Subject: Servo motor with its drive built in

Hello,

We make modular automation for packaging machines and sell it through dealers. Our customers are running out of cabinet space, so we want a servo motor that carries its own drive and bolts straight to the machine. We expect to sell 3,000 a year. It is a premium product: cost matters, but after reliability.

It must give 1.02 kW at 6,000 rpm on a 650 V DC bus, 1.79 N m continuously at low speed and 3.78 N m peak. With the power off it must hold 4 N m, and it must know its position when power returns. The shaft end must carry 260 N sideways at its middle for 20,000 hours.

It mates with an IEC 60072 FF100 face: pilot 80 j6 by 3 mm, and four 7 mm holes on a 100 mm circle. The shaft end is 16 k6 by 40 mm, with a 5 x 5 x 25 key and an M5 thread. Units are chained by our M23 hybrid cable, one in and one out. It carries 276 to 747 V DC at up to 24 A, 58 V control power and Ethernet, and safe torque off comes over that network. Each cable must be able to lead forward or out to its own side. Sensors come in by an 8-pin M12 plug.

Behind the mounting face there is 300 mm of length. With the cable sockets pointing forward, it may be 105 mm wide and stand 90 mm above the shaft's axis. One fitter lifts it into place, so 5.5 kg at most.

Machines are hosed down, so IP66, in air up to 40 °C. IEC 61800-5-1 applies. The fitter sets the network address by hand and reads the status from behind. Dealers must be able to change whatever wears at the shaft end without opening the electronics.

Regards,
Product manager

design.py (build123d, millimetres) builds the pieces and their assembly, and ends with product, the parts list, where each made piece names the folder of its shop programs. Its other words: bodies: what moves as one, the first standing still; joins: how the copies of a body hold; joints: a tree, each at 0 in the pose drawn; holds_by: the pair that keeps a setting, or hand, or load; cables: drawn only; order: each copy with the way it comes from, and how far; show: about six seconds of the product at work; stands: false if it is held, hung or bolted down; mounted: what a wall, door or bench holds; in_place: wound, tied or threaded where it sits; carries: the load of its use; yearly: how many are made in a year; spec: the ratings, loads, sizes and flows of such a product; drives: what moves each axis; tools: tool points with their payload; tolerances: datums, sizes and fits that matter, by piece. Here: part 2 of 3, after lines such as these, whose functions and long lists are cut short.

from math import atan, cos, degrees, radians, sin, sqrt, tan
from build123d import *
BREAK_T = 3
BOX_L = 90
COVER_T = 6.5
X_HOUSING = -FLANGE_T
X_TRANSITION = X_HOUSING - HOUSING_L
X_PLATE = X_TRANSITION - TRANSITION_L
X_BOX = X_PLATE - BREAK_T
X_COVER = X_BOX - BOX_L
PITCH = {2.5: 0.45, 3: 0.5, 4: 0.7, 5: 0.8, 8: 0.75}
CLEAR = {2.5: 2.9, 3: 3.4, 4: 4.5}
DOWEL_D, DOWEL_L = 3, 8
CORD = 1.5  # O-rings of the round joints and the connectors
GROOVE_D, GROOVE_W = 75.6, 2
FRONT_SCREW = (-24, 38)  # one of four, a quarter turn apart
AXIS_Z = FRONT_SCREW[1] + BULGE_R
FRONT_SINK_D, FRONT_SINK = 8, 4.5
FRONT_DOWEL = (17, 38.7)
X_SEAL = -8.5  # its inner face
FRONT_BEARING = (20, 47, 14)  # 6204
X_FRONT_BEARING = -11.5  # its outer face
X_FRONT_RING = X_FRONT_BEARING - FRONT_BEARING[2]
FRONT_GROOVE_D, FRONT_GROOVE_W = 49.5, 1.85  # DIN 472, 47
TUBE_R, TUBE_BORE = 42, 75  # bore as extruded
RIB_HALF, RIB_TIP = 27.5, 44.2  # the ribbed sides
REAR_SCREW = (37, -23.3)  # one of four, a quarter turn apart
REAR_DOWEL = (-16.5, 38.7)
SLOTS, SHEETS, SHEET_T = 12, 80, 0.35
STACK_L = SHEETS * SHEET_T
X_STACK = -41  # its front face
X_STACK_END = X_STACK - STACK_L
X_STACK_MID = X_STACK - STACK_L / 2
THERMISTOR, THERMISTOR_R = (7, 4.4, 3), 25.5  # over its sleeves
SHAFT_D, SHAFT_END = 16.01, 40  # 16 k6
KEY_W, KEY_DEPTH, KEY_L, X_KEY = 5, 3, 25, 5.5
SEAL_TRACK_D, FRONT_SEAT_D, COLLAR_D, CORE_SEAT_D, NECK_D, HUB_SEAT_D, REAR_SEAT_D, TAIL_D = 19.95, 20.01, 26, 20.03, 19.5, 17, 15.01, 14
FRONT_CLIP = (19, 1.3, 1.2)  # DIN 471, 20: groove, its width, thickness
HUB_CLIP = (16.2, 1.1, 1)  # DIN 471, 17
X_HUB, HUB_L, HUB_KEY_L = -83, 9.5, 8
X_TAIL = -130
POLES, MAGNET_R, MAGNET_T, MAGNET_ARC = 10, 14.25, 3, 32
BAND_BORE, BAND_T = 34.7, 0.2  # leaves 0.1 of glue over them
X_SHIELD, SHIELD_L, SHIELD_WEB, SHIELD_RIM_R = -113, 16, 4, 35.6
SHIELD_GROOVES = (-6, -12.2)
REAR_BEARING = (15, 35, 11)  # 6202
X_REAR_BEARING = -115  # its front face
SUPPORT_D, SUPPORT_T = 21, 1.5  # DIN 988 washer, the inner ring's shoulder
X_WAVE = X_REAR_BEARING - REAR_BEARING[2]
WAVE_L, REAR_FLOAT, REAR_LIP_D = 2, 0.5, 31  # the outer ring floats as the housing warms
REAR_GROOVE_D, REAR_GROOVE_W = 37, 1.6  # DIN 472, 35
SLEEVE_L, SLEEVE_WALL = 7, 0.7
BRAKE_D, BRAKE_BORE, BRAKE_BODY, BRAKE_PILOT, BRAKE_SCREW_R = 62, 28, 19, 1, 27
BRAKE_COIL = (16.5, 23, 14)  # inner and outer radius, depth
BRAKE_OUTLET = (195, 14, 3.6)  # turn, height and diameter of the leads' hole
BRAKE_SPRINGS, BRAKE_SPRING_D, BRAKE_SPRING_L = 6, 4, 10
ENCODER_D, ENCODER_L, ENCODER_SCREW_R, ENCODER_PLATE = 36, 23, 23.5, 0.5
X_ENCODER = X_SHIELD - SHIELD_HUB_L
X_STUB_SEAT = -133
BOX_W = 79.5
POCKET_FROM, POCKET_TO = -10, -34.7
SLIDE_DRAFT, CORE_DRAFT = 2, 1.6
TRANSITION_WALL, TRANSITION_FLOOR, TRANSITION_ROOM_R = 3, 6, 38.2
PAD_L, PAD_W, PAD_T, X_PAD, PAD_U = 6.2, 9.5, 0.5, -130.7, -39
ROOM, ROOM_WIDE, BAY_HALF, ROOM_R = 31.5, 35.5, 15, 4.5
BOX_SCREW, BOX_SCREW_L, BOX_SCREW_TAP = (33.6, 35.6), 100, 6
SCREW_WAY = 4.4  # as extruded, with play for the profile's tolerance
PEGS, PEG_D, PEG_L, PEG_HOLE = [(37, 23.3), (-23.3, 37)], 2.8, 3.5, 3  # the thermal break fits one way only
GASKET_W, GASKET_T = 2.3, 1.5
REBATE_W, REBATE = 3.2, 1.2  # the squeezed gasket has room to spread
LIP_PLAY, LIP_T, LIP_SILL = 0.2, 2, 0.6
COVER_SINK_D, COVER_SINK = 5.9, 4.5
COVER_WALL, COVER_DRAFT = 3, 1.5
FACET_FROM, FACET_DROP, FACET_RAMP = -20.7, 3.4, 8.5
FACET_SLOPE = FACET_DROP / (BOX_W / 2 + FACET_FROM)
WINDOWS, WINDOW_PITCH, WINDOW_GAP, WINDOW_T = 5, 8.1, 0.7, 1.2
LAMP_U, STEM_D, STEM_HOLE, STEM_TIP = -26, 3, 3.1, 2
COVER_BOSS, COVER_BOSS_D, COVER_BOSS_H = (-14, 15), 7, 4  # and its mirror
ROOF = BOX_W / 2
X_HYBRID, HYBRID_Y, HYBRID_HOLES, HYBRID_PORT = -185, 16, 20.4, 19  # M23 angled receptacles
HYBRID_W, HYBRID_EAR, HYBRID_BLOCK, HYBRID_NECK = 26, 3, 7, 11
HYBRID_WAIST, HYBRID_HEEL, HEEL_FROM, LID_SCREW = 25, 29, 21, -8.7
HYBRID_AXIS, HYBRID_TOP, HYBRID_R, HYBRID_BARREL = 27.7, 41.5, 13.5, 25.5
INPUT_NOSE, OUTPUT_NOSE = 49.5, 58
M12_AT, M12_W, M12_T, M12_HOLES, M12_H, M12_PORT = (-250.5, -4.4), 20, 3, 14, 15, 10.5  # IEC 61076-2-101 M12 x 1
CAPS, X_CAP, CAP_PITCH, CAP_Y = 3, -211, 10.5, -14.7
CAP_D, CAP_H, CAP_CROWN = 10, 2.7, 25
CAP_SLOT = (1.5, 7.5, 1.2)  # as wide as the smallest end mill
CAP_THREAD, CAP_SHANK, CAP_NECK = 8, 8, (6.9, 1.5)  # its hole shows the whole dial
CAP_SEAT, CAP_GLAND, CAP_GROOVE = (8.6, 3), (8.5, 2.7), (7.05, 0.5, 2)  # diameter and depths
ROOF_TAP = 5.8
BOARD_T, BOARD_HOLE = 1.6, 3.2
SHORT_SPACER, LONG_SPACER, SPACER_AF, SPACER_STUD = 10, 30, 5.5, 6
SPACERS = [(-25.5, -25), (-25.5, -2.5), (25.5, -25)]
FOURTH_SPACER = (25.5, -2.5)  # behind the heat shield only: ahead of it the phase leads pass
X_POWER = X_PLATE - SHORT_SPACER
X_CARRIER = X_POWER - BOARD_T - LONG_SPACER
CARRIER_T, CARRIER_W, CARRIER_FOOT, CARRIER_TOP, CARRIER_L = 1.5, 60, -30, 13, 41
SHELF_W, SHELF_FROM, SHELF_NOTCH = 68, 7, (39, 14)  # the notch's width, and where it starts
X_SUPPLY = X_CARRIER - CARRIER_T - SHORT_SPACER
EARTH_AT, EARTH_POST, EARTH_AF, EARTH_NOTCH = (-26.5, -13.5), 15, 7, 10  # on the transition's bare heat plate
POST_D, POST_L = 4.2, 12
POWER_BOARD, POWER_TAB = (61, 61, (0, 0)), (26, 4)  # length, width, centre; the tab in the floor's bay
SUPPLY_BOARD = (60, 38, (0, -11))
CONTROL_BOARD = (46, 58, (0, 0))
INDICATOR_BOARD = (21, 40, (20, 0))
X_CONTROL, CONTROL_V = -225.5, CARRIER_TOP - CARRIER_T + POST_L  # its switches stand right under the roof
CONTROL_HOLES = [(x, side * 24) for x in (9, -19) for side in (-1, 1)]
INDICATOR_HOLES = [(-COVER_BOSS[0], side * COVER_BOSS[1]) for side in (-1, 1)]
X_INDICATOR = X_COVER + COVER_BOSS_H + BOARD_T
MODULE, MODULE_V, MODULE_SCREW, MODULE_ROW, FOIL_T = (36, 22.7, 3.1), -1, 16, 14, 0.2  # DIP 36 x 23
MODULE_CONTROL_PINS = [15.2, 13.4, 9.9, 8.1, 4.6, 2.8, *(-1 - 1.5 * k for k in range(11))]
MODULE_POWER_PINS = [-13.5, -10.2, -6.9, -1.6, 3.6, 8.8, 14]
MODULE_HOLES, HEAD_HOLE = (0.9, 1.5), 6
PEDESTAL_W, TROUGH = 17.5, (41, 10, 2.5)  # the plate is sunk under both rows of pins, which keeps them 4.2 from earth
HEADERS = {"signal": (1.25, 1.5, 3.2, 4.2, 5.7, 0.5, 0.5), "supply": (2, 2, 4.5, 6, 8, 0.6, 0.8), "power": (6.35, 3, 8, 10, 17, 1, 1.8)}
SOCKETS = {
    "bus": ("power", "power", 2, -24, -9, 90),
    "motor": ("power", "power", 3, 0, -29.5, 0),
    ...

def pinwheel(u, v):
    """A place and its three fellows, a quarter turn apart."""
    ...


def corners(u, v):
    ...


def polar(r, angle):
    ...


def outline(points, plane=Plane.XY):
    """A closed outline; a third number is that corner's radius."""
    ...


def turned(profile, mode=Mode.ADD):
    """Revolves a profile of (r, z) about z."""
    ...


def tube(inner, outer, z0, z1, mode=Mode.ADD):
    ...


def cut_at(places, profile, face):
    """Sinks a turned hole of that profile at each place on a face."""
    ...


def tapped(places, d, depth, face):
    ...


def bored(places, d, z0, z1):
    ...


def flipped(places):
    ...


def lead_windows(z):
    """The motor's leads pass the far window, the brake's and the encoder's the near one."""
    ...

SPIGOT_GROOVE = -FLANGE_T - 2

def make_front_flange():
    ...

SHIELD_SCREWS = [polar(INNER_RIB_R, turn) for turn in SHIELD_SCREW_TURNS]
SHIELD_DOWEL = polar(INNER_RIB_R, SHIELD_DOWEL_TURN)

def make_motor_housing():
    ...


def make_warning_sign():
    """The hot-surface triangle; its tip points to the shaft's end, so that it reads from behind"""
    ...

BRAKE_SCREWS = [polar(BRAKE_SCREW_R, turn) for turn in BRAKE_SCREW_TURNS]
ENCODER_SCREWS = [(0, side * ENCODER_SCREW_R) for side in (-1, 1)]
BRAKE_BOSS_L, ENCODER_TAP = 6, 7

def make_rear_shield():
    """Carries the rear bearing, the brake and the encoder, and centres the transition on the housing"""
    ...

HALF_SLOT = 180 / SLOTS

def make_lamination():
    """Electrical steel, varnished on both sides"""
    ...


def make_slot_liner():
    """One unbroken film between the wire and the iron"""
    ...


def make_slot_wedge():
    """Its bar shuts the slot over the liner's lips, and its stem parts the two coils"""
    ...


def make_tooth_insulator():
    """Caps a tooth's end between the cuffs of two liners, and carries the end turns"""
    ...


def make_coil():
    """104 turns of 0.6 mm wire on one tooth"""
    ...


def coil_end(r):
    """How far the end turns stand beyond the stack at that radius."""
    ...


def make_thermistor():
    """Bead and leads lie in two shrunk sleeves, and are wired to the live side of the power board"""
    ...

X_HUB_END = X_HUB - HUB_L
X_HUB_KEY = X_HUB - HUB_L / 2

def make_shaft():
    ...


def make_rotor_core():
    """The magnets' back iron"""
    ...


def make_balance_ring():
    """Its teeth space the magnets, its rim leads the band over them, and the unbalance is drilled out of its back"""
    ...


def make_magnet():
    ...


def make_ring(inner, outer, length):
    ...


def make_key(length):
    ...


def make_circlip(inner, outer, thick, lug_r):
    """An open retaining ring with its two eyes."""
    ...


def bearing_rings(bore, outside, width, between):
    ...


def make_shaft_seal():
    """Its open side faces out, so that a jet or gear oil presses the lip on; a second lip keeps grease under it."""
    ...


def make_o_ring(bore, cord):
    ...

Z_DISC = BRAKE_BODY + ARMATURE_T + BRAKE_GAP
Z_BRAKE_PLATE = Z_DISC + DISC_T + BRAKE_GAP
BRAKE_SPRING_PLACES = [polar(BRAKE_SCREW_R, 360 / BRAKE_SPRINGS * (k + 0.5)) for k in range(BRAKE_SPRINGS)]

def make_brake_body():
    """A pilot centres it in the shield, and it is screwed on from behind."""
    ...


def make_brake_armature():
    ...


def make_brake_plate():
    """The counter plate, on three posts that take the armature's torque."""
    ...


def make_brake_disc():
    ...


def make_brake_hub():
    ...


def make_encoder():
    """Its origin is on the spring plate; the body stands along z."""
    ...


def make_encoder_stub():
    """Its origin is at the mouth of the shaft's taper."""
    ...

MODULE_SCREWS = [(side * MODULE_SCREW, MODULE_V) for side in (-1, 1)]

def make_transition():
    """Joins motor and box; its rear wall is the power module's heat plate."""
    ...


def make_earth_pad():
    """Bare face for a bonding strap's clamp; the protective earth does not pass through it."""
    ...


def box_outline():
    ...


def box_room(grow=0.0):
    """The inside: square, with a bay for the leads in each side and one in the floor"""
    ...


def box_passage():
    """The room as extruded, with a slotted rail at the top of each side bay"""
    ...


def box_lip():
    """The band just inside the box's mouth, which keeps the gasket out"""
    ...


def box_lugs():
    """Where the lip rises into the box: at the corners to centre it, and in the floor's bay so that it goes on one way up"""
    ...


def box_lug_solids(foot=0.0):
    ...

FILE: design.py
def make_thermal_break():
    """Keeps the motor's heat out of the box; pegs locate it on the heat plate, and its lugs hold a gasket on each side"""
    with BuildPart() as frame:
        extrude(box_outline(), BREAK_T, dir=(0, 0, -1))
        extrude(box_room(-LIP_PLAY - LIP_T), BREAK_T, dir=(0, 0, -1), mode=Mode.SUBTRACT)
        extrude(box_room(REBATE_W), REBATE, dir=(0, 0, -1), mode=Mode.SUBTRACT)
        extrude(box_lugs(), REBATE, dir=(0, 0, -1))
        add(box_lug_solids().mirror(Plane.XY.offset(-BREAK_T / 2)))
        for u, v in PEGS:
            with Locations((u, v)):
                Cone(PEG_D / 2, PEG_D / 2 - 0.1, PEG_L, align=(Align.CENTER, Align.CENTER, Align.MIN))
        bored(corners(*BOX_SCREW), CLEAR[3] + 0.2, 0, -BREAK_T)
    return frame.part


HYBRIDS = [(X_HYBRID, side * HYBRID_Y) for side in (-1, 1)]
HYBRID_SCREWS = [(x + a, y + b) for x, y in HYBRIDS for a, b in corners(HYBRID_HOLES / 2, HYBRID_HOLES / 2)]
M12_SCREWS = [(M12_AT[0] + a, M12_AT[1] + b) for a, b in corners(M12_HOLES / 2, M12_HOLES / 2)]
CAP_PLACES = [(X_CAP - CAP_PITCH * k, CAP_Y) for k in range(CAPS)]


def make_electronics_box():
    roof = Plane(origin=(0, ROOF, -X_BOX), x_dir=(0, 0, 1), z_dir=(0, 1, 0))  # its x and y are the product's
    with BuildPart() as box:
        extrude(box_outline(), BOX_L, dir=(0, 0, -1))
        extrude(box_passage(), BOX_L, dir=(0, 0, -1), mode=Mode.SUBTRACT)
        bored(corners(*BOX_SCREW), SCREW_WAY, 0, -BOX_L)
        for z in (0, REBATE - BOX_L):
            extrude(box_room(REBATE_W).moved(Pos(0, 0, z)), REBATE, dir=(0, 0, -1), mode=Mode.SUBTRACT)
        for places, d, depth in ((HYBRIDS, HYBRID_PORT, 10), ([M12_AT], M12_PORT, 10), (CAP_PLACES, CAP_THREAD, 10)):
            cut_at(places, [(0, 0), (d / 2, 0), (d / 2, -depth), (0, -depth)], roof)
        seat, depth = CAP_SEAT[0] / 2, CAP_SEAT[1]
        cut_at(CAP_PLACES, [(0, 0), (seat + 0.3, 0), (seat, -0.3), (seat, -depth), (0, -depth)], roof)
        tapped(HYBRID_SCREWS, 3, ROOF_TAP, roof)
        tapped(M12_SCREWS, 2.5, ROOF_TAP, roof)
    return box.part


def make_box_gasket():
    with BuildPart() as gasket:
        extrude(box_room(GASKET_W), GASKET_T, dir=(0, 0, 1))
        extrude(box_room(), GASKET_T, dir=(0, 0, 1), mode=Mode.SUBTRACT)
    return gasket.part


def facet(u, under=0.0):
    """Height of the cover's sloping facet at u, or of a face that far under it."""
    return -COVER_T + FACET_SLOPE * (FACET_FROM - u) + under


LAMPS = [(LAMP_U, WINDOW_PITCH * (k - WINDOWS // 2)) for k in range(WINDOWS)]
COVER_BOSSES = [(COVER_BOSS[0], side * COVER_BOSS[1]) for side in (-1, 1)]
COVER_TAP = 5.5


def cover_room():
    """The cover's hollow, whose floor rises under the facet"""
    with BuildPart() as room:
        extrude(box_room(-LIP_PLAY - LIP_T), COVER_T - COVER_WALL, dir=(0, 0, -1), taper=5)
        floor = [(u, facet(u, WINDOW_T + 2.2)) for u in (0, -BOX_W)]
        extrude(outline([*floor, (-BOX_W, -COVER_T)], Plane.XZ), BOX_W, both=True, mode=Mode.SUBTRACT)
    return room.part


def cover_casting(stock=0.0):
    """Before its threads; stock is left on the sealing face and the bosses."""
    half, edge, deep = WINDOWS * WINDOW_PITCH / 2, -BOX_W, COVER_T - COVER_WALL
    with BuildPart() as cover:
        extrude(box_outline(), COVER_T, dir=(0, 0, -1), taper=COVER_DRAFT)
        if stock:
            extrude(box_outline(), stock, dir=(0, 0, 1), taper=-COVER_DRAFT)
            extrude(box_room(-LIP_PLAY - LIP_T), stock, dir=(0, 0, 1), mode=Mode.SUBTRACT)
        add(cover_room(), mode=Mode.SUBTRACT)
        extrude(box_lip(), LIP_SILL, dir=(0, 0, 1))
        add(box_lug_solids(LIP_SILL))
        # The facet, with a ramp above and below it, and the windows' recess
        for u in (FACET_FROM, -BOX_W / 2 - 1):
            with BuildSketch(Plane.YZ.offset(u)):
                Polygon((-half, facet(u)), (-half - 2 * FACET_RAMP, facet(u, -2 * FACET_DROP)), (half + 2 * FACET_RAMP, facet(u, -2 * FACET_DROP)), (half, facet(u)), align=None)
        loft(mode=Mode.SUBTRACT)
        recess = [(FACET_FROM, -COVER_T), (FACET_FROM, facet(FACET_FROM, WINDOW_T)), (edge, facet(edge, WINDOW_T)), (edge, -COVER_T)]
        extrude(outline(recess, Plane.XZ), half - 0.2, both=True, mode=Mode.SUBTRACT)
        with BuildSketch(Plane.XY.offset(COVER_BOSS_H + stock)):
            with Locations(*COVER_BOSSES):
                Circle(COVER_BOSS_D / 2)
        extrude(amount=-COVER_BOSS_H - stock - deep - 0.5, taper=-2)
        seat = COVER_SINK - COVER_T
        cut_at(corners(*BOX_SCREW), [(0, stock), (CLEAR[3] / 2, stock), (CLEAR[3] / 2, seat), (COVER_SINK_D / 2 - 0.1, seat), (COVER_SINK_D / 2, -COVER_T), (0, -COVER_T)], Plane.XY)
        bored(LAMPS, STEM_HOLE, 0, -COVER_T)
    return cover.part


def make_rear_cover():
    with BuildPart() as cover:
        add(cover_casting())
        tapped(COVER_BOSSES, 3, COVER_TAP, Plane.XY.offset(COVER_BOSS_H))
    return cover.part


WINDOW_ENDS = (FACET_FROM - 0.15, 0.2 - BOX_W / 2)


def make_light_guide():
    """A window with a stem that reaches to its lamp; its origin is on the stem, level with the cover's sealing face."""
    a, b = WINDOW_ENDS
    with BuildPart() as guide:
        section = [(u - LAMP_U, facet(u, under)) for u, under in ((a, 0), (a, WINDOW_T), (b, WINDOW_T), (b, 0))]
        extrude(outline(section, Plane.XZ), (WINDOW_PITCH - WINDOW_GAP) / 2, both=True)
        foot = facet(LAMP_U, WINDOW_T / 2)
        turned([(0, foot), (STEM_D / 2, foot), (STEM_D / 2 - 0.15, STEM_TIP), (0, STEM_TIP)])
    return guide.part


CAP_RELIEF = (-CAP_GLAND[1], -CAP_GLAND[1] - CAP_NECK[1])
CAP_PROFILE = [(CAP_THREAD / 2 - 0.5, -CAP_SHANK), (CAP_THREAD / 2, 0.5 - CAP_SHANK), (CAP_THREAD / 2, CAP_RELIEF[0]), (CAP_GLAND[0] / 2, CAP_RELIEF[0]), (CAP_GLAND[0] / 2, 0),
               (CAP_D / 2, 0), (CAP_D / 2, CAP_H)]


def make_switch_cap():
    with BuildPart() as cap:
        turned([(0, -CAP_SHANK), *CAP_PROFILE, (0, CAP_H)])
        with Locations((0, 0, CAP_H - CAP_CROWN)):
            Sphere(CAP_CROWN, mode=Mode.INTERSECT)
        tube(CAP_NECK[0], CAP_D, *CAP_RELIEF, Mode.SUBTRACT)
        tube(CAP_GROOVE[0], CAP_D, -CAP_GROOVE[1], -CAP_GROOVE[2], Mode.SUBTRACT)
        with BuildSketch(Plane.XY.offset(CAP_H)):
            SlotOverall(CAP_SLOT[1], CAP_SLOT[0], rotation=90)
        extrude(amount=-CAP_SLOT[2], mode=Mode.SUBTRACT)
    return cap.part


# ---- Connectors

SWIVEL_PIN = [(0, HYBRID_NECK), (10, HYBRID_NECK), (10, 13), (10.6, 13), (10.6, 14.5), (0, 14.5)]
HYBRID_RING, M12_RING, FACE_GROOVE = 21, 12, 1.15


def make_hybrid_base():
    screws = corners(HYBRID_HOLES / 2, HYBRID_HOLES / 2)
    with BuildPart() as base:
        with BuildSketch():
            RectangleRounded(HYBRID_W, HYBRID_W, 2.8)
        extrude(amount=HYBRID_NECK)
        # Its shoulders slope up to the swivel
        turned([(0, 0), (0.7 * HYBRID_W, 0), (0.7 * HYBRID_W, HYBRID_BLOCK), (HYBRID_WAIST / 2, HYBRID_NECK - 0.4), (0, HYBRID_NECK - 0.4)], Mode.INTERSECT)
        with BuildSketch(Plane.XY.offset(HYBRID_EAR)):
            with Locations(*corners(HYBRID_HOLES / 2 + 2, HYBRID_HOLES / 2 + 2)):
                RectangleRounded(10.2, 10.2, 3.1)
        extrude(amount=HYBRID_NECK, mode=Mode.SUBTRACT)
        turned([(0, HYBRID_BLOCK), (11.2, HYBRID_BLOCK), (11.2, HYBRID_NECK), *SWIVEL_PIN[1:]])
        bored(screws, 3.2, 0, HYBRID_EAR)
        bored([(0, 0)], HYBRID_PORT - 0.5, 0, 2)
        tube(HYBRID_RING - 0.4, HYBRID_RING + 3.8, 0, FACE_GROOVE, Mode.SUBTRACT)
    return base.part


def hybrid_elbow():
    """The angled shell that input and output share; its barrel points along x."""
    barrel = Plane(origin=(0, 0, HYBRID_AXIS), x_dir=(0, 1, 0), z_dir=(1, 0, 0))
    top = HYBRID_TOP - HYBRID_AXIS
    shoulder = polar(HYBRID_R, 28)
    gable = [(-shoulder[0], shoulder[1]), shoulder, (7, top), (-7, top)]
    with BuildPart() as heel:
        with BuildSketch(barrel):
            Circle(HYBRID_R)
            Polygon(*gable, align=None)
            Rectangle(2 * HYBRID_R, HYBRID_AXIS - HYBRID_NECK, align=(Align.CENTER, Align.MAX))
        extrude(amount=15, both=True)
        turned([(0, HYBRID_NECK), (HYBRID_WAIST / 2 + 0.3, HYBRID_NECK), (HYBRID_HEEL / 2, HEEL_FROM, 30), (HYBRID_HEEL / 2, HYBRID_TOP), (0, HYBRID_TOP)], Mode.INTERSECT)
        extrude(outline([(-9, HYBRID_NECK), (15, HYBRID_NECK), (15, HYBRID_AXIS - 1), (5, HYBRID_AXIS - 5)], Plane.XZ), 15, both=True, mode=Mode.SUBTRACT)
    with BuildPart() as elbow:
        with BuildSketch(barrel):
            Circle(HYBRID_R)
            Polygon(*gable, align=None)
        extrude(amount=HYBRID_BARREL)
        add(heel.part)
        tube(0, HYBRID_WAIST, HYBRID_NECK, HYBRID_AXIS)
        # Flutes over the rear screws, spanner flats, the lid's screw, and the swivel's socket
        cut_at(corners(HYBRID_HOLES / 2 + 0.6, HYBRID_HOLES / 2 + 0.6)[1:3], [(0, 0), (2.6, 0), (2.6, HYBRID_TOP - 4, 2.5), (0, HYBRID_TOP - 4)], Plane.XY)
        with Locations(*[(12.2, side * (HYBRID_R + 0.4), HYBRID_AXIS) for side in (-1, 1)]):
            Box(5.6, 2, 10, mode=Mode.SUBTRACT)
        cut_at([(LID_SCREW, 0)], [(0, 0), (2.8, 0), (2.6, -1), (2, -2), (1.9, -2), (1.7, -0.9, 0.7), (0, -0.7)], Plane.XY.offset(HYBRID_TOP))
        with BuildSketch(Plane.XY.offset(HYBRID_TOP)):
            with Locations((LID_SCREW, 0)):
                RegularPolygon(0.75, 6, major_radius=False)
        extrude(amount=-2, mode=Mode.SUBTRACT)
        turned([(0, HYBRID_NECK), (10.05, HYBRID_NECK), (10.05, 12.95), (10.65, 12.95), (10.65, 14.6), (0, 14.6)], Mode.SUBTRACT)
    return elbow.part


POWER_PINS, PIN_D, SHROUD_D = [polar(6, 150 + 60 * k) for k in range(5)], 2, 4.6


def contacts(z, length, mode):
    """Five power and four data contacts."""
    with BuildSketch(Plane.XY.offset(z)) as face:
        with Locations(*POWER_PINS):
            Circle(PIN_D / 2)
        with Locations((0, 2.5)):
            with GridLocations(2.6, 2.6, 2, 2):
                Circle(0.5)
    extrude(face.sketch, length, mode=mode)


def make_hybrid_input():
    with BuildPart() as nose:
        turned([(0, HYBRID_BARREL), (11, HYBRID_BARREL), (11, 28.2), (12.5, 28.2, 0.6), (12.5, 30.4, 0.6), (10.4, 30.4), (10.4, 33.5), (10.75, 33.5),
                (10.75, INPUT_NOSE, 0.4), (9.4, INPUT_NOSE), (9.4, 34), (0, 34)])
        tube(20, 22.6, 33.5, 35.5)
        # Lugs of the quarter-turn lock
        for middle in (90, 200, 340):
            with BuildSketch(Plane.XZ.rotated((0, 0, middle - 24))):
                with Locations((10.5, 35.5)):
                    Rectangle(0.9, 10, align=Align.MIN)
            revolve(axis=Axis.Z, revolution_arc=48)
        # Each power pin stands in a shroud that keeps a finger off it (IPXXB)
        contacts(34, 11, Mode.ADD)
        with BuildSketch(Plane.XY.offset(34)):
            with Locations(*POWER_PINS):
                Circle(SHROUD_D / 2)
        extrude(amount=INPUT_NOSE - 35)
        cut_at(POWER_PINS, [(0, 0), (SHROUD_D / 2 - 0.5, 0), (SHROUD_D / 2 - 0.5, -13), (PIN_D / 2, -13), (PIN_D / 2, -3.5), (0, -3.5)], Plane.XY.offset(INPUT_NOSE - 1))
    with BuildPart() as shell:
        add(hybrid_elbow())
        with Locations(Plane(origin=(0, 0, HYBRID_AXIS), x_dir=(0, 1, 0), z_dir=(1, 0, 0))):
            add(nose.part)
    return shell.part


def make_hybrid_output():
    with BuildPart() as nose:
        turned([(0, HYBRID_BARREL), (12.3, HYBRID_BARREL), (12.3, 31), (14, 31, 0.5), (14, OUTPUT_NOSE, 0.5), (11.5, OUTPUT_NOSE), (11.5, 43), (9.2, 43),
                (9.2, OUTPUT_NOSE - 2), (0, OUTPUT_NOSE - 2)])
        # The coupling nut's flats and grip flutes
        with Locations(*[(0, side * 15, 45) for side in (-1, 1)]):
            Box(20, 4, 30, mode=Mode.SUBTRACT)
        for middle in (-28, 0, 28, 152, 180, 208):
            with BuildSketch(Plane.XZ.rotated((0, 0, middle - 11))):
                with Locations((13.3, 41.5)):
                    Rectangle(2, 20, align=Align.MIN)
            revolve(axis=Axis.Z, revolution_arc=22, mode=Mode.SUBTRACT)
        contacts(OUTPUT_NOSE - 10, 8, Mode.SUBTRACT)
    with BuildPart() as shell:
        add(hybrid_elbow())
        with Locations(Plane(origin=(0, 0, HYBRID_AXIS), x_dir=(0, 1, 0), z_dir=(1, 0, 0))):
            add(nose.part)
    return shell.part


def make_m12_connector():
    with BuildPart() as connector:
        with BuildSketch() as plate:
            Rectangle(M12_W, M12_W)
            chamfer(plate.vertices(), 1.3)
        extrude(amount=M12_T)
        turned([(0, -4), (4.5, -4), (4.5, M12_T), (6, M12_T), (6, M12_H - 2.2), (5.3, M12_H - 1.6), (5.3, M12_H), (4.15, M12_H), (4.15, 6), (0, 6)])
        with BuildSketch(Plane.XY.offset(6)):
            Circle(0.4)
            with PolarLocations(2.75, 7):
                Circle(0.4)
        extrude(amount=6)
        bored(corners(M12_HOLES / 2, M12_HOLES / 2), CLEAR[2.5], 0, M12_T)
        tube(M12_RING - 0.4, M12_RING + 3.8, 0, FACE_GROOVE, Mode.SUBTRACT)
    return connector.part


# ---- Boards and what carries them

def pin_row(kind, ways):
    pitch = HEADERS[kind][0]
    return [pitch * (k - (ways - 1) / 2) for k in range(ways)]


def socket_pins(name):
    """Where a socket's pins pass its board."""
    board, kind, ways, x, y, turn = SOCKETS[name]
    way = -1 if board.endswith("back") else 1
    return [(way * (x + polar(p, turn)[0]), y + polar(p, turn)[1]) for p in pin_row(kind, ways)]


def bare_board(name, size, screws):
    length, width, centre = size
    with BuildPart() as board:
        with BuildSketch():
            with Locations(centre):
                RectangleRounded(length, width, 4 if name == "power" else 2)
            if name == "power":
                with Locations((0, -width / 2)):
                    RectangleRounded(POWER_TAB[0], 2 * POWER_TAB[1], 1)
                with Locations((EARTH_NOTCH / 2 - EARTH_AT[0], EARTH_AT[1])):
                    SlotCenterToCenter(EARTH_NOTCH, EARTH_NOTCH, mode=Mode.SUBTRACT)
            with Locations(*screws):
                Circle(BOARD_HOLE / 2, mode=Mode.SUBTRACT)
            for socket, (on, kind, *_) in SOCKETS.items():
                if on.startswith(name):
                    with Locations(*socket_pins(socket)):
                        Circle(HEADERS[kind][-1] / 2, mode=Mode.SUBTRACT)
        extrude(amount=BOARD_T)
    return board.part


MODULE_ROWS = [[(x, MODULE_V + MODULE_ROW) for x in MODULE_CONTROL_PINS], [(x, MODULE_V - MODULE_ROW) for x in MODULE_POWER_PINS]]


def make_power_board():
    """The module is soldered to it on the bench; the module's screws go in through it, and the earth post stands in its notch."""
    with BuildPart() as board:
        add(bare_board("power", POWER_BOARD, flipped(SPACERS)))
        bored(MODULE_SCREWS, HEAD_HOLE, 0, BOARD_T)
        for row, d in zip(MODULE_ROWS, MODULE_HOLES):
            bored(row, d, 0, BOARD_T)
    return board.part


def make_supply_board():
    return bare_board("supply", SUPPLY_BOARD, flipped([*SPACERS, FOURTH_SPACER]))


def make_control_board():
    return bare_board("control", CONTROL_BOARD, CONTROL_HOLES)


def make_indicator_board():
    return bare_board("indicator", INDICATOR_BOARD, INDICATOR_HOLES)


def make_socket(kind, ways):
    pitch, end, width, high, _, wall, hole = HEADERS[kind]
    length = pitch * (ways - 1) + 2 * end
    with BuildPart() as socket:
        Box(length, width, high, align=(Align.CENTER, Align.CENTER, Align.MIN))
        add(make_plug(kind, ways), mode=Mode.SUBTRACT)
        with BuildSketch():
            with Locations(*[(x, 0) for x in pin_row(kind, ways)]):
                Rectangle(0.6 * hole, 0.6 * hole)
        extrude(amount=-BOARD_T - 1)
    return socket.part


def make_plug(kind, ways):
    """Its origin is its socket's; a rib on one side keys it."""
    pitch, end, width, high, top, wall, _ = HEADERS[kind]
    length = pitch * (ways - 1) + 2 * end
    with BuildPart() as plug:
        with BuildSketch(Plane.XY.offset(2 * wall)):
            Rectangle(length - 2 * wall, width - 2 * wall)
            Rectangle(pitch / 2, width / 2, align=(Align.CENTER, Align.MIN))
        extrude(amount=high - 2 * wall)
        with BuildSketch(Plane.XY.offset(high)):
            Rectangle(length, width)
        extrude(amount=top - high)
    return plug.part


def make_power_module():
    """Its origin is the middle of its cooling face."""
    length, width, thick = MODULE
    tip = SHORT_SPACER - FOIL_T + BOARD_T + 1
    with BuildPart() as module:
        Box(length, width, thick, align=(Align.CENTER, Align.CENTER, Align.MIN))
        bored([(x, 0) for x, _ in MODULE_SCREWS], CLEAR[3], 0, thick)
        for pins, side, wide in ((MODULE_CONTROL_PINS, 1, 0.5), (MODULE_POWER_PINS, -1, 1.2)):
            lead = [(side * y, z) for y, z in ((width / 2, 1.6), (MODULE_ROW + 0.25, 1.6), (MODULE_ROW + 0.25, tip), (MODULE_ROW - 0.25, tip), (MODULE_ROW - 0.25, 2.1), (width / 2, 2.1))]
            for x in pins:
                extrude(outline(lead, Plane.YZ.offset(x - wide / 2)), wide, dir=(1, 0, 0))
    return module.part


def make_thermal_foil():
    with BuildPart() as foil:
        Box(MODULE[0], PEDESTAL_W, FOIL_T, align=(Align.CENTER, Align.CENTER, Align.MIN))
        bored([(x, 0) for x, _ in MODULE_SCREWS], CLEAR[3], 0, FOIL_T)
    return foil.part


CARRIER_POSTS = [(-y, X_CARRIER - X_CONTROL - x) for x, y in CONTROL_HOLES]  # across, and from the upright leg's face
CARRIER_R = 2


def shelf_points(start):
    """The shelf's outline from one side of the bend to the other, as (across, from the upright leg's face)."""
    notch, floor = SHELF_NOTCH
    side = [(CARRIER_W / 2, start), (CARRIER_W / 2, SHELF_FROM, 1), (SHELF_W / 2, SHELF_FROM + CARRIER_R, CARRIER_R), (SHELF_W / 2, CARRIER_L, CARRIER_R),
            (notch / 2, CARRIER_L, CARRIER_R), (notch / 2, floor, CARRIER_R)]
    return side + [(-p[0], *p[1:]) for p in side[::-1]]


def make_heat_shield():
    """Parts the power stage from the other boards. Its shelf carries the control board, and gives their heat to the box's rails through paste"""
    t, under = CARRIER_T, CARRIER_TOP - CARRIER_T
    with BuildPart() as carrier:
        section = [(CARRIER_FOOT, 0), (CARRIER_TOP, 0, 2 * t), (CARRIER_TOP, 3 * t), (under, 3 * t), (under, t, t), (CARRIER_FOOT, t)]
        extrude(outline(section, Plane.YZ), CARRIER_W / 2, both=True)
        fillet(carrier.edges().filter_by(Axis.Z).group_by(Axis.Y)[0], CARRIER_R)
        bored(flipped([*SPACERS, FOURTH_SPACER]), CLEAR[3], 0, t)
        with BuildSketch(Plane.XZ.offset(-CARRIER_TOP)):
            add(outline(shelf_points(3 * t)))
            with Locations(*CARRIER_POSTS):
                Circle(POST_D / 2, mode=Mode.SUBTRACT)
        extrude(amount=t, dir=(0, -1, 0))
    return carrier.part


SPACER_TAP = 7.5


def make_spacer(length, d=3, flats=SPACER_AF):
    with BuildPart() as spacer:
        with BuildSketch():
            RegularPolygon(flats / 2, 6, major_radius=False, rotation=30)
        extrude(amount=length)
        tube(0, d, -SPACER_STUD, 0)
        tube(0, d, length - SPACER_TAP, length, Mode.SUBTRACT)
    return spacer.part


EYE_T, EYE_REACH, EYE_BARREL = 0.8, 6.7, (4, 8)


def make_earth_lug():
    with BuildPart() as lug:
        with BuildSketch():
            Circle(4)
            Rectangle(3, EYE_REACH, align=(Align.CENTER, Align.MIN))
            Circle(2.15, mode=Mode.SUBTRACT)
        extrude(amount=EYE_T)
        with BuildSketch():
            with Locations((0, EYE_REACH)):
                Circle(EYE_BARREL[0] / 2)
        extrude(amount=EYE_BARREL[1])
    return lug.part


def make_sleeve(side):
    """Lines the near (0) or far (1) window, so that no lead lies on a machined edge"""
    window = lead_windows(0).faces().sort_by(Axis.X)[side]
    with BuildPart() as sleeve:
        extrude(window, -SLEEVE_L, taper=2)
        with BuildSketch() as way:
            add(window)
            offset(amount=-SLEEVE_WALL)
        extrude(way.sketch, -SLEEVE_L, taper=2, mode=Mode.SUBTRACT)
    return sleeve.part


def make_screw(d, length):
    """ISO 4762."""
    head, key = {2.5: (4.5, 2), 3: (5.5, 2.5), 4: (7, 3)}[d]
    with BuildPart() as screw:
        turned([(0, -length), (0.38 * d, -length), (d / 2, 0.12 * d - length), (d / 2, 0), (head / 2, 0), (head / 2, 0.9 * d), (0.45 * head, d), (0, d)])
        with BuildSketch(Plane.XY.offset(d)):
            RegularPolygon(key / 2, 6, major_radius=False)
        extrude(amount=-0.55 * d, mode=Mode.SUBTRACT)
    return screw.part


def make_nut():
    """ISO 4032 M3."""
    with BuildPart() as nut:
        with BuildSketch():
            RegularPolygon(2.75, 6, major_radius=False)
            Circle(1.5, mode=Mode.SUBTRACT)
        extrude(amount=2.4)
    return nut.part


def make_dowel():
    r = DOWEL_D / 2
    with BuildPart() as dowel:
        turned([(0, 0), (r - 0.3, 0), (r, 0.3), (r, DOWEL_L - 0.3), (r - 0.3, DOWEL_L), (0, DOWEL_L)])
    return dowel.part


# ---- Places in the product

def ahead(x, u=0, v=0, turn=0):
    """On or beside the axis, with z toward the shaft's end."""
    return Plane(origin=(x, u, AXIS_Z + v), x_dir=(0, 1, 0), z_dir=(1, 0, 0)).location * Rot(0, 0, turn)


def astern(x, u=0, v=0, turn=0):
    """The same with z toward the cover."""
    return Plane(origin=(x, u, AXIS_Z + v), x_dir=(0, -1, 0), z_dir=(-1, 0, 0)).location * Rot(0, 0, turn)


def upright(x, y, v):
    return Pos(x, y, AXIS_Z + v)


BOARD_TOPS = {"power": astern(X_POWER - BOARD_T), "supply": astern(X_SUPPLY - BOARD_T),
              "control back": upright(X_CONTROL, 0, CONTROL_V) * Rot(0, 180, 0), "indicator back": ahead(X_INDICATOR)}
TEETH = [360 / SLOTS * k for k in range(SLOTS)]


def socket_place(name):
    board, _, _, x, y, turn = SOCKETS[name]
    return BOARD_TOPS[board] * Pos(x, y) * Rot(0, 0, turn)


def sockets_of(kind, ways):
    return [name for name, socket in SOCKETS.items() if socket[1:3] == (kind, ways)]


def on_sockets(make, kind, ways):
    piece = make(kind, ways)
    return [socket_place(name) * piece for name in sockets_of(kind, ways)]


if __name__ == "__main__":
    lamination, insulator, coil, magnet, dowel = make_lamination(), make_tooth_insulator(), make_coil(), make_magnet(), make_dowel()
    front_inner, front_outer = bearing_rings(*FRONT_BEARING, 28.6)
    rear_inner, rear_outer = bearing_rings(*REAR_BEARING, 21.4)
    body_ring, hybrid_ring, cap_ring = make_o_ring(75, CORD), make_o_ring(HYBRID_RING, CORD), make_o_ring(7, 1)
    m4x12, m4x16, m3x6, m3x8, m3x25, m25x8 = (make_screw(*size) for size in ((4, 12), (4, 16), (3, 6), (3, 8), (3, 25), (2.5, 8)))
    box_screw, gasket, guide, cap, base = make_screw(3, BOX_SCREW_L), make_box_gasket(), make_light_guide(), make_switch_cap(), make_hybrid_base()
    short_spacer, long_spacer, post = make_spacer(SHORT_SPACER), make_spacer(LONG_SPACER), make_ring(3, POST_D, POST_L)
    brake_spring, lead_sleeve, phase_sleeve = make_ring(BRAKE_SPRING_D - 1.4, BRAKE_SPRING_D, BRAKE_SPRING_L), make_sleeve(0), make_sleeve(1)
    liner, wedge, balance_ring = make_slot_liner(), make_slot_wedge(), make_balance_ring()
    assembly = Compound(children=[
        ahead(X_HOUSING) * make_motor_housing(),  # Motor housing-1
        ahead(0) * make_front_flange(),  # Front flange-1
        ahead(X_SHIELD) * make_rear_shield(),  # Rear shield-1
        ahead(X_TRANSITION) * make_transition(),  # Transition-1
        ahead(X_PLATE) * make_thermal_break(),  # Thermal break-1
        ahead(X_BOX) * make_electronics_box(),  # Electronics box-1
        ahead(X_COVER) * make_rear_cover(),  # Rear cover-1
        upright(X_PAD, PAD_U, RIB_HALF + tan(radians(SLIDE_DRAFT)) * (TUBE_R + PAD_U)) * Rot(SLIDE_DRAFT, 0, 0) * make_earth_pad(),  # Earth pad-1
        upright(X_STACK_MID, 0, TUBE_R) * make_warning_sign(),  # Warning sign-1
        *[ahead(X_STACK_END + SHEET_T * k) * lamination for k in range(SHEETS)],  # Lamination

        *[ahead(X_STACK_MID, turn=turn + HALF_SLOT) * liner for turn in TEETH],  # Slot liner
        *[ahead(X_STACK_MID, turn=turn + HALF_SLOT) * wedge for turn in TEETH],  # Slot wedge
        *[ahead(X_STACK, turn=turn) * insulator for turn in TEETH],  # Tooth insulator
        *[astern(X_STACK_END, turn=180 - turn) * insulator for turn in TEETH],  # Tooth insulator
        *[ahead(X_STACK_MID, turn=turn) * coil for turn in TEETH],  # Coil
        astern(X_STACK_END - coil_end(THERMISTOR_R), THERMISTOR_R) * Rot(0, degrees(atan(coil_end(1) - coil_end(0))), 0) * make_thermistor(),  # Thermistor-1
        ahead(0) * make_shaft(),  # Shaft-1
        upright(X_KEY + KEY_L / 2, 0, SHAFT_D / 2 - KEY_DEPTH) * make_key(KEY_L),  # Shaft key-1
        ahead(X_STACK) * make_rotor_core(),  # Rotor core-1
        *[place * balance_ring for place in (ahead(X_STACK), astern(X_STACK_END))],  # Balance ring
        *[ahead(X_STACK, turn=360 / POLES * k) * magnet for k in range(POLES)],  # Magnet
        ahead(X_STACK_END) * make_ring(BAND_BORE, BAND_BORE + 2 * BAND_T, STACK_L),  # Magnet band-1
        ahead(X_FRONT_RING) * front_inner,  # Front bearing inner ring-1
        ahead(X_FRONT_RING) * front_outer,  # Front bearing outer ring-1
        astern(X_FRONT_RING) * make_circlip(42.5, FRONT_GROOVE_D, 1.75, 21.2),  # Front retaining ring-1
        ahead(X_FRONT_BEARING) * make_circlip(FRONT_CLIP[0], 23.5, FRONT_CLIP[2], 11.6),  # Front circlip-1
        ahead(X_SEAL) * make_shaft_seal(),  # Shaft seal-1
        ahead(X_REAR_BEARING) * make_ring(REAR_SEAT_D, SUPPORT_D, SUPPORT_T),  # Support washer-1
        ahead(X_WAVE) * rear_inner,  # Rear bearing inner ring-1
        ahead(X_WAVE) * rear_outer,  # Rear bearing outer ring-1
        astern(X_WAVE) * make_ring(29, 34.5, WAVE_L),  # Wave spring-1
        astern(X_WAVE - WAVE_L) * make_circlip(31, REAR_GROOVE_D, 1.5, 15.4),  # Rear retaining ring-1
        upright(X_HUB_KEY, 0, HUB_SEAT_D / 2 - KEY_DEPTH) * make_key(HUB_KEY_L),  # Hub key-1
        ahead(X_HUB_END) * make_brake_hub(),  # Brake hub-1
        astern(X_HUB_END) * make_circlip(HUB_CLIP[0], 20.4, HUB_CLIP[2], 10.2),  # Hub circlip-1
        ahead(X_SHIELD) * make_brake_body(),  # Brake body-1
        ahead(X_SHIELD + BRAKE_BODY - BRAKE_COIL[2]) * make_ring(2 * BRAKE_COIL[0], 2 * BRAKE_COIL[1], BRAKE_COIL[2] - 0.5),  # Brake coil-1
        *[ahead(X_SHIELD + BRAKE_BODY - BRAKE_SPRING_L, u, v) * brake_spring for u, v in BRAKE_SPRING_PLACES],  # Brake spring
        ahead(X_SHIELD + BRAKE_BODY) * make_brake_armature(),  # Brake armature-1
        ahead(X_SHIELD + Z_DISC) * make_brake_disc(),  # Brake disc-1
        ahead(X_SHIELD + Z_BRAKE_PLATE) * make_brake_plate(),  # Brake plate-1
        *[astern(X_SHIELD - BRAKE_BOSS_L, u, v) * m4x12 for u, v in BRAKE_SCREWS],  # Brake screw
        *[astern(X_SHIELD - SHIELD_L, u, v) * m3x25 for u, v in SHIELD_SCREWS],  # Shield screw
        astern(X_ENCODER) * make_encoder(),  # Encoder-1
        astern(X_TAIL) * make_encoder_stub(),  # Encoder stub-1
        astern(X_STUB_SEAT) * make_screw(3, 16),  # Stub screw-1
        *[astern(X_ENCODER - ENCODER_PLATE, u, v) * m3x6 for u, v in ENCODER_SCREWS],  # Encoder screw
        *[ahead(z - GROOVE_W / 2) * body_ring for z in (SPIGOT_GROOVE, *[X_SHIELD + z for z in SHIELD_GROOVES])],  # Body O-ring
        *[ahead(x - DOWEL_L / 2, *at) * dowel for x, at in ((X_HOUSING, FRONT_DOWEL), (X_TRANSITION, REAR_DOWEL), (X_SHIELD, SHIELD_DOWEL))],  # Dowel
        *[ahead(-FRONT_SINK, u, v) * m4x16 for u, v in pinwheel(*FRONT_SCREW)],  # Flange screw
        *[astern(X_TRANSITION + POCKET_FROM, u, v) * m4x16 for u, v in pinwheel(*REAR_SCREW)],  # Transition screw
        astern(X_PLATE, 0, MODULE_V) * make_thermal_foil(),  # Thermal foil-1
        astern(X_PLATE - FOIL_T, 0, MODULE_V) * make_power_module(),  # Power module-1
        *[astern(X_PLATE - FOIL_T - MODULE[2], u, v) * m3x8 for u, v in MODULE_SCREWS],  # Module screw
        *[astern(X_PLATE, u, v) * short_spacer for u, v in SPACERS],  # Short spacer
        *[astern(X_CARRIER - CARRIER_T, u, v) * short_spacer for u, v in (*SPACERS, FOURTH_SPACER)],  # Short spacer
        *[astern(X_POWER - BOARD_T, u, v) * long_spacer for u, v in SPACERS],  # Long spacer
        ahead(X_CARRIER, *FOURTH_SPACER) * make_nut(),  # Spacer nut-1
        astern(X_POWER) * make_power_board(),  # Power board-1
        astern(X_CARRIER) * make_heat_shield(),  # Heat shield-1
        astern(X_PLATE, *EARTH_AT) * make_spacer(EARTH_POST, 4, EARTH_AF),  # Earth post-1
        astern(X_PLATE - EARTH_POST, *EARTH_AT, 90) * make_earth_lug(),  # Earth lug-1
        astern(X_PLATE - EARTH_POST - EYE_T, *EARTH_AT) * make_screw(4, 6),  # Earth screw-1
        *[ahead(x) * lead_sleeve for x in (X_SHIELD, X_PLATE + TRANSITION_FLOOR)],  # Lead sleeve
        *[ahead(x) * phase_sleeve for x in (X_SHIELD, X_PLATE + TRANSITION_FLOOR)],  # Phase sleeve
        *[upright(X_CONTROL + x, y, CONTROL_V - POST_L) * post for x, y in CONTROL_HOLES],  # Clinch post
        astern(X_SUPPLY) * make_supply_board(),  # Supply board-1
        upright(X_CONTROL, 0, CONTROL_V) * make_control_board(),  # Control board-1
        astern(X_INDICATOR) * make_indicator_board(),  # Indicator board-1
        *[astern(X_SUPPLY - BOARD_T, u, v) * m3x6 for u, v in (*SPACERS, FOURTH_SPACER)],  # Board screw
        *[upright(X_CONTROL + x, y, CONTROL_V + BOARD_T) * m3x6 for x, y in CONTROL_HOLES],  # Board screw
        *[ahead(X_INDICATOR, u, v) * m3x6 for u, v in COVER_BOSSES],  # Board screw
        *on_sockets(make_socket, "power", 2),  # Bus socket
        *on_sockets(make_plug, "power", 2),  # Bus plug
        *on_sockets(make_socket, "power", 3),  # Motor socket
        *on_sockets(make_plug, "power", 3),  # Motor plug
        *on_sockets(make_socket, "supply", 2),  # Two-way socket
        *on_sockets(make_plug, "supply", 2),  # Two-way plug
        *on_sockets(make_socket, "signal", 2),  # Thermistor socket
        *on_sockets(make_plug, "signal", 2),  # Thermistor plug
        *on_sockets(make_socket, "signal", 4),  # Four-way socket
        *on_sockets(make_plug, "signal", 4),  # Four-way plug
        *on_sockets(make_socket, "signal", 6),  # Six-way socket
        *on_sockets(make_plug, "signal", 6),  # Six-way plug
        *on_sockets(make_socket, "signal", 10),  # Ten-way socket
        *on_sockets(make_plug, "signal", 10),  # Ten-way plug
        *on_sockets(make_socket, "signal", 16),  # Gate socket
        *on_sockets(make_plug, "signal", 16),  # Gate plug
        *[ahead(x - GASKET_T / 2) * gasket for x in (X_PLATE - REBATE / 2, X_BOX - REBATE / 2, X_COVER + REBATE / 2)],  # Box gasket
        *[ahead(X_COVER, u, v) * guide for u, v in LAMPS],  # Light guide
        *[astern(X_COVER - COVER_T + COVER_SINK, u, v) * box_screw for u, v in corners(*BOX_SCREW)],  # Box screw
        *[upright(x, y, ROOF) * base for x, y in HYBRIDS],  # Hybrid base
        upright(*HYBRIDS[0], ROOF) * make_hybrid_input(),  # Hybrid input-1
        upright(*HYBRIDS[1], ROOF) * make_hybrid_output(),  # Hybrid output-1
        *[upright(x, y, ROOF + FACE_GROOVE / 2) * hybrid_ring for x, y in HYBRIDS],  # Hybrid O-ring
        *[upright(x, y, ROOF + HYBRID_EAR) * m3x8 for x, y in HYBRID_SCREWS],  # Hybrid screw
        upright(*M12_AT, ROOF) * make_m12_connector(),  # Input connector-1
        upright(*M12_AT, ROOF + FACE_GROOVE / 2) * make_o_ring(M12_RING, CORD),  # Input O-ring-1
        *[upright(x, y, ROOF + M12_T) * m25x8 for x, y in M12_SCREWS],  # Input screw
        *[upright(x, y, ROOF) * cap for x, y in CAP_PLACES],  # Switch cap
        *[upright(x, y, ROOF - sum(CAP_GROOVE[1:]) / 2) * cap_ring for x, y in CAP_PLACES],  # Cap O-ring
    ])


# ---- The product

def copies(piece, count, first=1):
    return [f"{piece}-{k}" for k in range(first, first + count)]


def made(folder, material, finish, **more):
    return {"folder": folder, "material": material, "finish": finish, **more}


def bought(name, material, finish, grams, **more):
    return {"bought": name, "material": material, "finish": finish, "grams": grams, **more}


def thread(male, d, start, end):
    return {"male": male, "d": d, "pitch": PITCH[d], "from": list(start), "to": list(end)}


def spacer_threads(length, d=3):
    return [thread(True, d, (0, 0, 0), (0, 0, -SPACER_STUD)), thread(False, d, (0, 0, length), (0, 0, length - SPACER_TAP))]


BLACK, NICKEL = "#2a2a2a paint", "#9a9a9a paint"
BRAKE = "spring-applied holding brake 24 V 16 W, 4.5 N m"
ENCODER = "multi-turn absolute encoder, 18 bit, 36 mm, 5 V, two-wire, 1:3 taper"
HYBRID = "M23 hybrid angled swivel receptacle, 850 V 30 A with Ethernet, finger-safe contacts, earth contact bonded to its shell"
# Piece names of the headers, with pitch or series, ways, ratings and grams
HEADER_PIECES = {("power", 2): ("Bus", "6.35 mm 2-pole 1000 V 20 A", 4), ("power", 3): ("Motor", "6.35 mm 3-pole 1000 V 20 A", 6),
                 ("supply", 2): ("Two-way", "JST PH 2-way 100 V 2 A", 0.2), ("signal", 2): ("Thermistor", "1.25 mm 2-way 1 A", 0.05), ("signal", 4): ("Four-way", "1.25 mm 4-way 1 A", 0.1),
                 ("signal", 6): ("Six-way", "1.25 mm 6-way 1 A", 0.15), ("signal", 10): ("Ten-way", "1.25 mm 10-way 1 A", 0.2), ("signal", 16): ("Gate", "1.25 mm 16-way 1 A", 0.3)}


def header(name, part):
    """The copy that is this connection's socket or plug."""
    size = SOCKETS[name][1:3]
    return f"{HEADER_PIECES[size][0]} {part}-{sockets_of(*size).index(name) + 1}"


def headers(board, part):
    return [header(name, part) for name, socket in SOCKETS.items() if socket[0].startswith(board)]


FRONT, REAR, ABOVE, BELOW = [1, 0, 0], [-1, 0, 0], [0, 0, 1], [0, 0, -1]


def put(what, way=None, travel=0):
    return {"put": [what] if isinstance(what, str) else what, **({"from": way, "travel": travel} if way else {})}


def group(name, *steps):
    return {"group": name, "steps": list(steps)}


def board_group(name, way, *more):
    return group(f"{name} board", put(f"{name.capitalize()} board-1"), put(headers(name, "socket"), way, 8), *more)


# ---- Cables, each place as (x, u, v)

BEND = 3.5  # radius, in diameters
PHASES = [[(2, -1), (3, 1), (8, 1), (9, -1)], [(0, 1), (1, -1), (6, -1), (7, 1)], [(11, 1), (10, -1), (5, -1), (4, 1)]]  # tooth and sense, from the lead to the star point
JUMPER_D, JUMPER_LIFT, JUMPER_RADII = 1.4, 1.2, (23, 31.4, 28.6, 25.8)  # sleeved, and laced down in a ring for each phase and the star point, so that none cross
LEAD_R, LANE_U = 33, 32.3  # where the phase leads leave their coils; the way along both sides
X_TURN, X_SUPPLY_TURN = -204, -236  # where leads turn behind the boards


def cable(d, finish, *places):
    """Runs straight from place to place, and takes each corner in a bend."""
    points = [Vector(x, u, AXIS_Z + v) for x, u, v in places]
    ways = [(b - a).normalized() for a, b in zip(points, points[1:])]
    through, r = [(points[0], ways[0])], BEND * d
    for corner, before, after in zip(points[1:], ways, ways[1:]):
        half = radians(before.get_angle(after)) / 2
        middle = [(corner + (after - before).normalized() * r * (1 / cos(half) - 1), (before + after).normalized())] if half > 0.3 else []
        reach = max(r * tan(half), d)
        through += [(corner - before * reach, before), *middle, (corner + after * reach, after)]
    through.append((points[-1], ways[-1]))
    return {"d": d, "finish": finish, "through": [["frame", [round(c, 2) for c in at], [round(c, 3) for c in way]] for at, way in through]}


def into(name, lane, pin=None):
    """The last corner, at that x or v, and the end on a plug or on one of its poles."""
    board, kind, ways = SOCKETS[name][:3]
    x, u, z = (socket_place(name) * Pos(0 if pin is None else pin_row(kind, ways)[pin], 0, HEADERS[kind][4])).position
    return (x, u, lane) if board.startswith("control") else (lane, u, z - AXIS_Z), (x, u, z - AXIS_Z)


def out_of(name, lane):
    return into(name, lane)[::-1]


def port(side, back, out, down):
    """From a contact of the input (0) or output (1) receptacle, so far back and outward of its middle, down to v."""
    x, u = HYBRIDS[side]
    return [(x - back, u + out * (2 * side - 1), v) for v in (ROOF + 2, down)]


def on_coils(r, turn, lift=0.0):
    """On the rear end turns, or that far behind them."""
    return (X_STACK_END - coil_end(r) - lift, *polar(r, turn))


def jumper(a, b, r):
    """From one tooth's coil to another's, the short way round."""
    arc = (TEETH[b] - TEETH[a] + 180) % 360 - 180
    count = round(abs(arc) / 10)
    return cable(JUMPER_D, "#d9c9a0 plastic", *[on_coils(r, TEETH[a] + arc * k / count, JUMPER_LIFT * (0 < k < count)) for k in range(count + 1)])


def far(v, *stations):
    return [(x, LANE_U, v) for x in stations]


def near(v, *stations):
    return [(x, -LANE_U, v) for x in stations]


WIRES = {"+": "red rubber", "-": "blue rubber", "earth": "#7fae2e plastic", "control": "#e07b1a plastic", "return": "#6b3fa0 plastic", "data": "#2a9d9a plastic", "flat": "grey plastic"}
STAR = sorted(phase[-1][0] for phase in PHASES)
X_OUTLET, X_ENCODER_OUTLET, X_WINDOW = X_SHIELD + BRAKE_OUTLET[1], X_ENCODER - 18, X_SHIELD + 3
EYE_END = (X_PLATE - EARTH_POST - EYE_BARREL[1], EARTH_AT[0] + EYE_REACH, EARTH_AT[1])
CABLES = [
    # The winding, and its leads and the thermistor's to the power board
    *[jumper(a, b, r) for phase, r in zip(PHASES, JUMPER_RADII) for (a, _), (b, _) in zip(phase, phase[1:])],
    *[jumper(a, b, JUMPER_RADII[-1]) for a, b in zip(STAR, STAR[1:])],
    cable(1.8, "brown rubber", *[on_coils(r, turn, lift) for r, turn, lift in ((LEAD_R, 60, 0), (34.5, 52, 5), (35, 33, 10), (35.5, 12, 16), (35.5, -3, 22))],
          *far(-3.5, X_WINDOW, X_TURN - 2), (X_TURN - 2, 24, -15), *into("motor", X_TURN - 2, 2)),
    cable(1.8, "black rubber", on_coils(LEAD_R, -3), *far(-6, X_OUTLET, X_TURN - 0.5), (X_TURN - 0.5, 27, -16.5), *into("motor", X_TURN - 0.5, 1)),
    cable(1.8, "grey rubber", on_coils(LEAD_R, -30), on_coils(LEAD_R + 1, -28, 6), *far(-8.5, X_WINDOW, X_TURN + 1), (X_TURN + 1, 30, -18), *into("motor", X_TURN + 1, 0)),
    *[cable(1, "white plastic", on_coils(THERMISTOR_R + 3, 3 * k - 1, 2), on_coils(LEAD_R, 3 * k + 2, 2.5), *far(1.5 + 2 * k, X_OUTLET + 10, X_TURN + 11 - 2 * k), *into("thermistor", X_TURN + 11 - 2 * k, k)) for k in range(2)],
    # Brake and encoder: two cores each
    *[cable(1.1, WIRES[wire], *[(X_OUTLET, *polar(r, BRAKE_OUTLET[0] + 1.6 - 3.2 * k)) for r in (BRAKE_COIL[1], 36)], *near(2 * k - 4.5, X_WINDOW, X_SUPPLY_TURN - 2 * k), *into("brake", X_SUPPLY_TURN - 2 * k, 1 - k))
      for k, wire in enumerate("+-")],
    *[cable(1, WIRES["data"], (X_ENCODER_OUTLET, -ENCODER_D / 2 + 0.5, 4.5 - 1.5 * k), *near(4.5 - 1.5 * k, X_ENCODER_OUTLET, into("feedback", 0)[0][0]), *into("feedback", 4.5 - 1.5 * k, k)) for k in range(2)],
    # Bus, earth and control power loop from input to output
    *[cable(d, WIRES[wire], *port(0, back, out, down), *port(1, back, out, down)[::-1])
      for wire, d, back, out, down in (("+", 3, 0, -5, 24.5), ("-", 3, 3.5, -5, 24.5), ("earth", 3, 0, -1.5, 21), ("control", 1.6, 2.6, -1.5, 21), ("return", 1.6, 4.3, -1.5, 21))],
    # Their taps, each with a bow of slack
    cable(2.2, WIRES["+"], *port(1, 7, -1.5, 26), (X_TURN - 1, 4, 12), (X_TURN - 1, 8, -10), *into("bus", X_TURN - 1, 0)),
    cable(2.2, WIRES["-"], *port(1, 6.8, 1.2, 25), (X_TURN, 8, 12), (X_TURN, 11.5, -3), *into("bus", X_TURN, 1)),
    cable(2.6, WIRES["earth"], *port(0, 6.8, -1.5, 26), (X_TURN, -4, 12), (X_TURN, -4, -6), (X_TURN, *EYE_END[1:]), EYE_END),
    *[cable(1.3, WIRES[wire], *port(1, 2 - 2 * k, 2.5, 17 - 3 * k), (X_TURN + 4, 22, 3.5 - 2 * k), *far(3.5 - 2 * k, X_TURN - 2, X_SUPPLY_TURN + 2 * k - 2), *into("control power", X_SUPPLY_TURN + 2 * k - 2, k))
      for k, wire in enumerate(("control", "return"))],
    # Network and inputs
    cable(2.2, WIRES["data"], *port(0, 6.3, 3, 24), (-197, -23, 8), *near(0.5, -205, into("network in", 0)[0][0]), *into("network in", 0.5)),
    cable(2.2, WIRES["data"], *port(1, 5, 4, 26), (-199, 21, 18), (-200, 24, 7), *far(6.5, -207, into("network out", 0)[0][0]), *into("network out", 0)),
    cable(2.4, WIRES["flat"], (*M12_AT, ROOF - 4), (*M12_AT, SOCKETS["inputs"][4]), *into("inputs", X_SUPPLY_TURN)),
    # Ribbons between the boards; the lamps' is long enough to be plugged in with the cover off
    cable(1, WIRES["flat"], *out_of("gate", -191), (-196, -29, 6), *[(x, -LANE_U - 2, 6) for x in (-202, into("gate link", 0)[0][0])], *into("gate link", 6)),
    cable(1, WIRES["flat"], *out_of("rails out", X_SUPPLY_TURN), *into("rails in", SOCKETS["rails out"][4])),
    cable(1, WIRES["flat"], *out_of("lamps out", 11), (-257, 20, 11), (-257, 20, -24), (-243, -4, -24), *into("lamps in", -243)),
]

LAMINATIONS, INSULATORS, COILS, MAGNETS = copies("Lamination", SHEETS), copies("Tooth insulator", 2 * SLOTS), copies("Coil", SLOTS), copies("Magnet", POLES)
LINERS, WEDGES, RINGS = copies("Slot liner", SLOTS), copies("Slot wedge", SLOTS), copies("Balance ring", 2)
BRAKE_PARTS = ["Brake body-1", "Brake coil-1", *copies("Brake spring", BRAKE_SPRINGS), "Brake armature-1", "Brake disc-1", "Brake plate-1"]

product = {
    "name": "Integrated servo motor and drive, 100 mm frame, with brake",
    "yearly": 3000,
    "pieces": {
        "Motor housing": made("motor_housing", "aluminium 6063-T6", BLACK),
        "Front flange": made("front_flange", "aluminium A380", BLACK),
        "Rear shield": made("rear_shield", "aluminium A380", "aluminium"),
        "Transition": made("transition", "aluminium A380", BLACK),
        "Thermal break": made("thermal_break", "PBT-GF30 V0", "#2a2a2a plastic"),
        "Electronics box": made("electronics_box", "aluminium 6063-T6", BLACK,
                                threads=[thread(False, CAP_THREAD, (y, ROOF - CAP_SEAT[1], x - X_BOX), (y, ROOM, x - X_BOX)) for x, y in CAP_PLACES]),
        "Rear cover": made("rear_cover", "aluminium A380", BLACK),
        "Earth pad": made("earth_pad", "stainless steel 304", "stainless steel"),
        "Lamination": made("lamination", "electrical steel M270-35A", "steel"),
        "Slot wedge": made("slot_wedge", "PPS-GF40", "#e8e2cf plastic"),
        "Tooth insulator": made("tooth_insulator", "PPS-GF40", "#e8e2cf plastic"),
        "Shaft": made("shaft", "steel C45", "steel"),
        "Rotor core": made("rotor_core", "free-cutting steel 11SMnPb30", "steel"),
        "Balance ring": made("balance_ring", "aluminium 6061-T6", "aluminium"),
        "Heat shield": made("heat_shield", "aluminium 5052-H32", "aluminium"),
        "Power board": made("power_board", "FR4", "green plastic"),
        "Supply board": made("supply_board", "FR4", "green plastic"),
        "Control board": made("control_board", "FR4", "green plastic"),
        "Indicator board": made("indicator_board", "FR4", "green plastic"),
        "Box gasket": made("box_gasket", "rubber NBR", "black rubber"),
        "Light guide": made("light_guide", "PC", "#a8a8a8 plastic"),
        "Switch cap": made("switch_cap", "aluminium 6061-T6", BLACK, threads=[thread(True, CAP_THREAD, (0, 0, CAP_RELIEF[1]), (0, 0, -CAP_SHANK))]),
        "Coil": bought("enamelled copper winding wire 0.6 mm, class H, 104 turns", "copper", "copper", 24),
        "Slot liner": bought("aramid-polyester slot insulation NMN 34 x 0.25, class H, cut and creased off the roll", "PET", "#d8d2b8 plastic", 0.4),
        "Thermistor": bought("winding thermistor PT1000, double-insulated in two shrunk sleeves, 5 kV", "epoxy", "white plastic", 0.5),
        "Warning sign": bought("hot-surface warning label ISO 7010 W017, 25 mm, self-adhesive polyester for 150 C", "PET", "#f2c200 plastic", 0.08),
        "Magnet": bought("NdFeB N42SH arc magnet R17.25 x R14.25 x 28", "steel", "nickel", 5.5),
        "Magnet band": bought("glass-fibre sleeve 34.7 x 0.2 x 28", "phenolic laminate", "#c9b26a plastic", 1.2),
        "Shaft key": bought("parallel key DIN 6885 A 5 x 5 x 25", "steel C45", "steel", 4.7),
        "Hub key": bought("parallel key DIN 6885 A 5 x 5 x 8", "steel C45", "steel", 1.4),
        "Front bearing inner ring": {"bought": "BEARING 6204 2RZ C3", "material": "steel", "finish": "steel"},
        "Front bearing outer ring": {"bought": "BEARING 6204 2RZ C3", "material": "steel", "finish": "steel"},
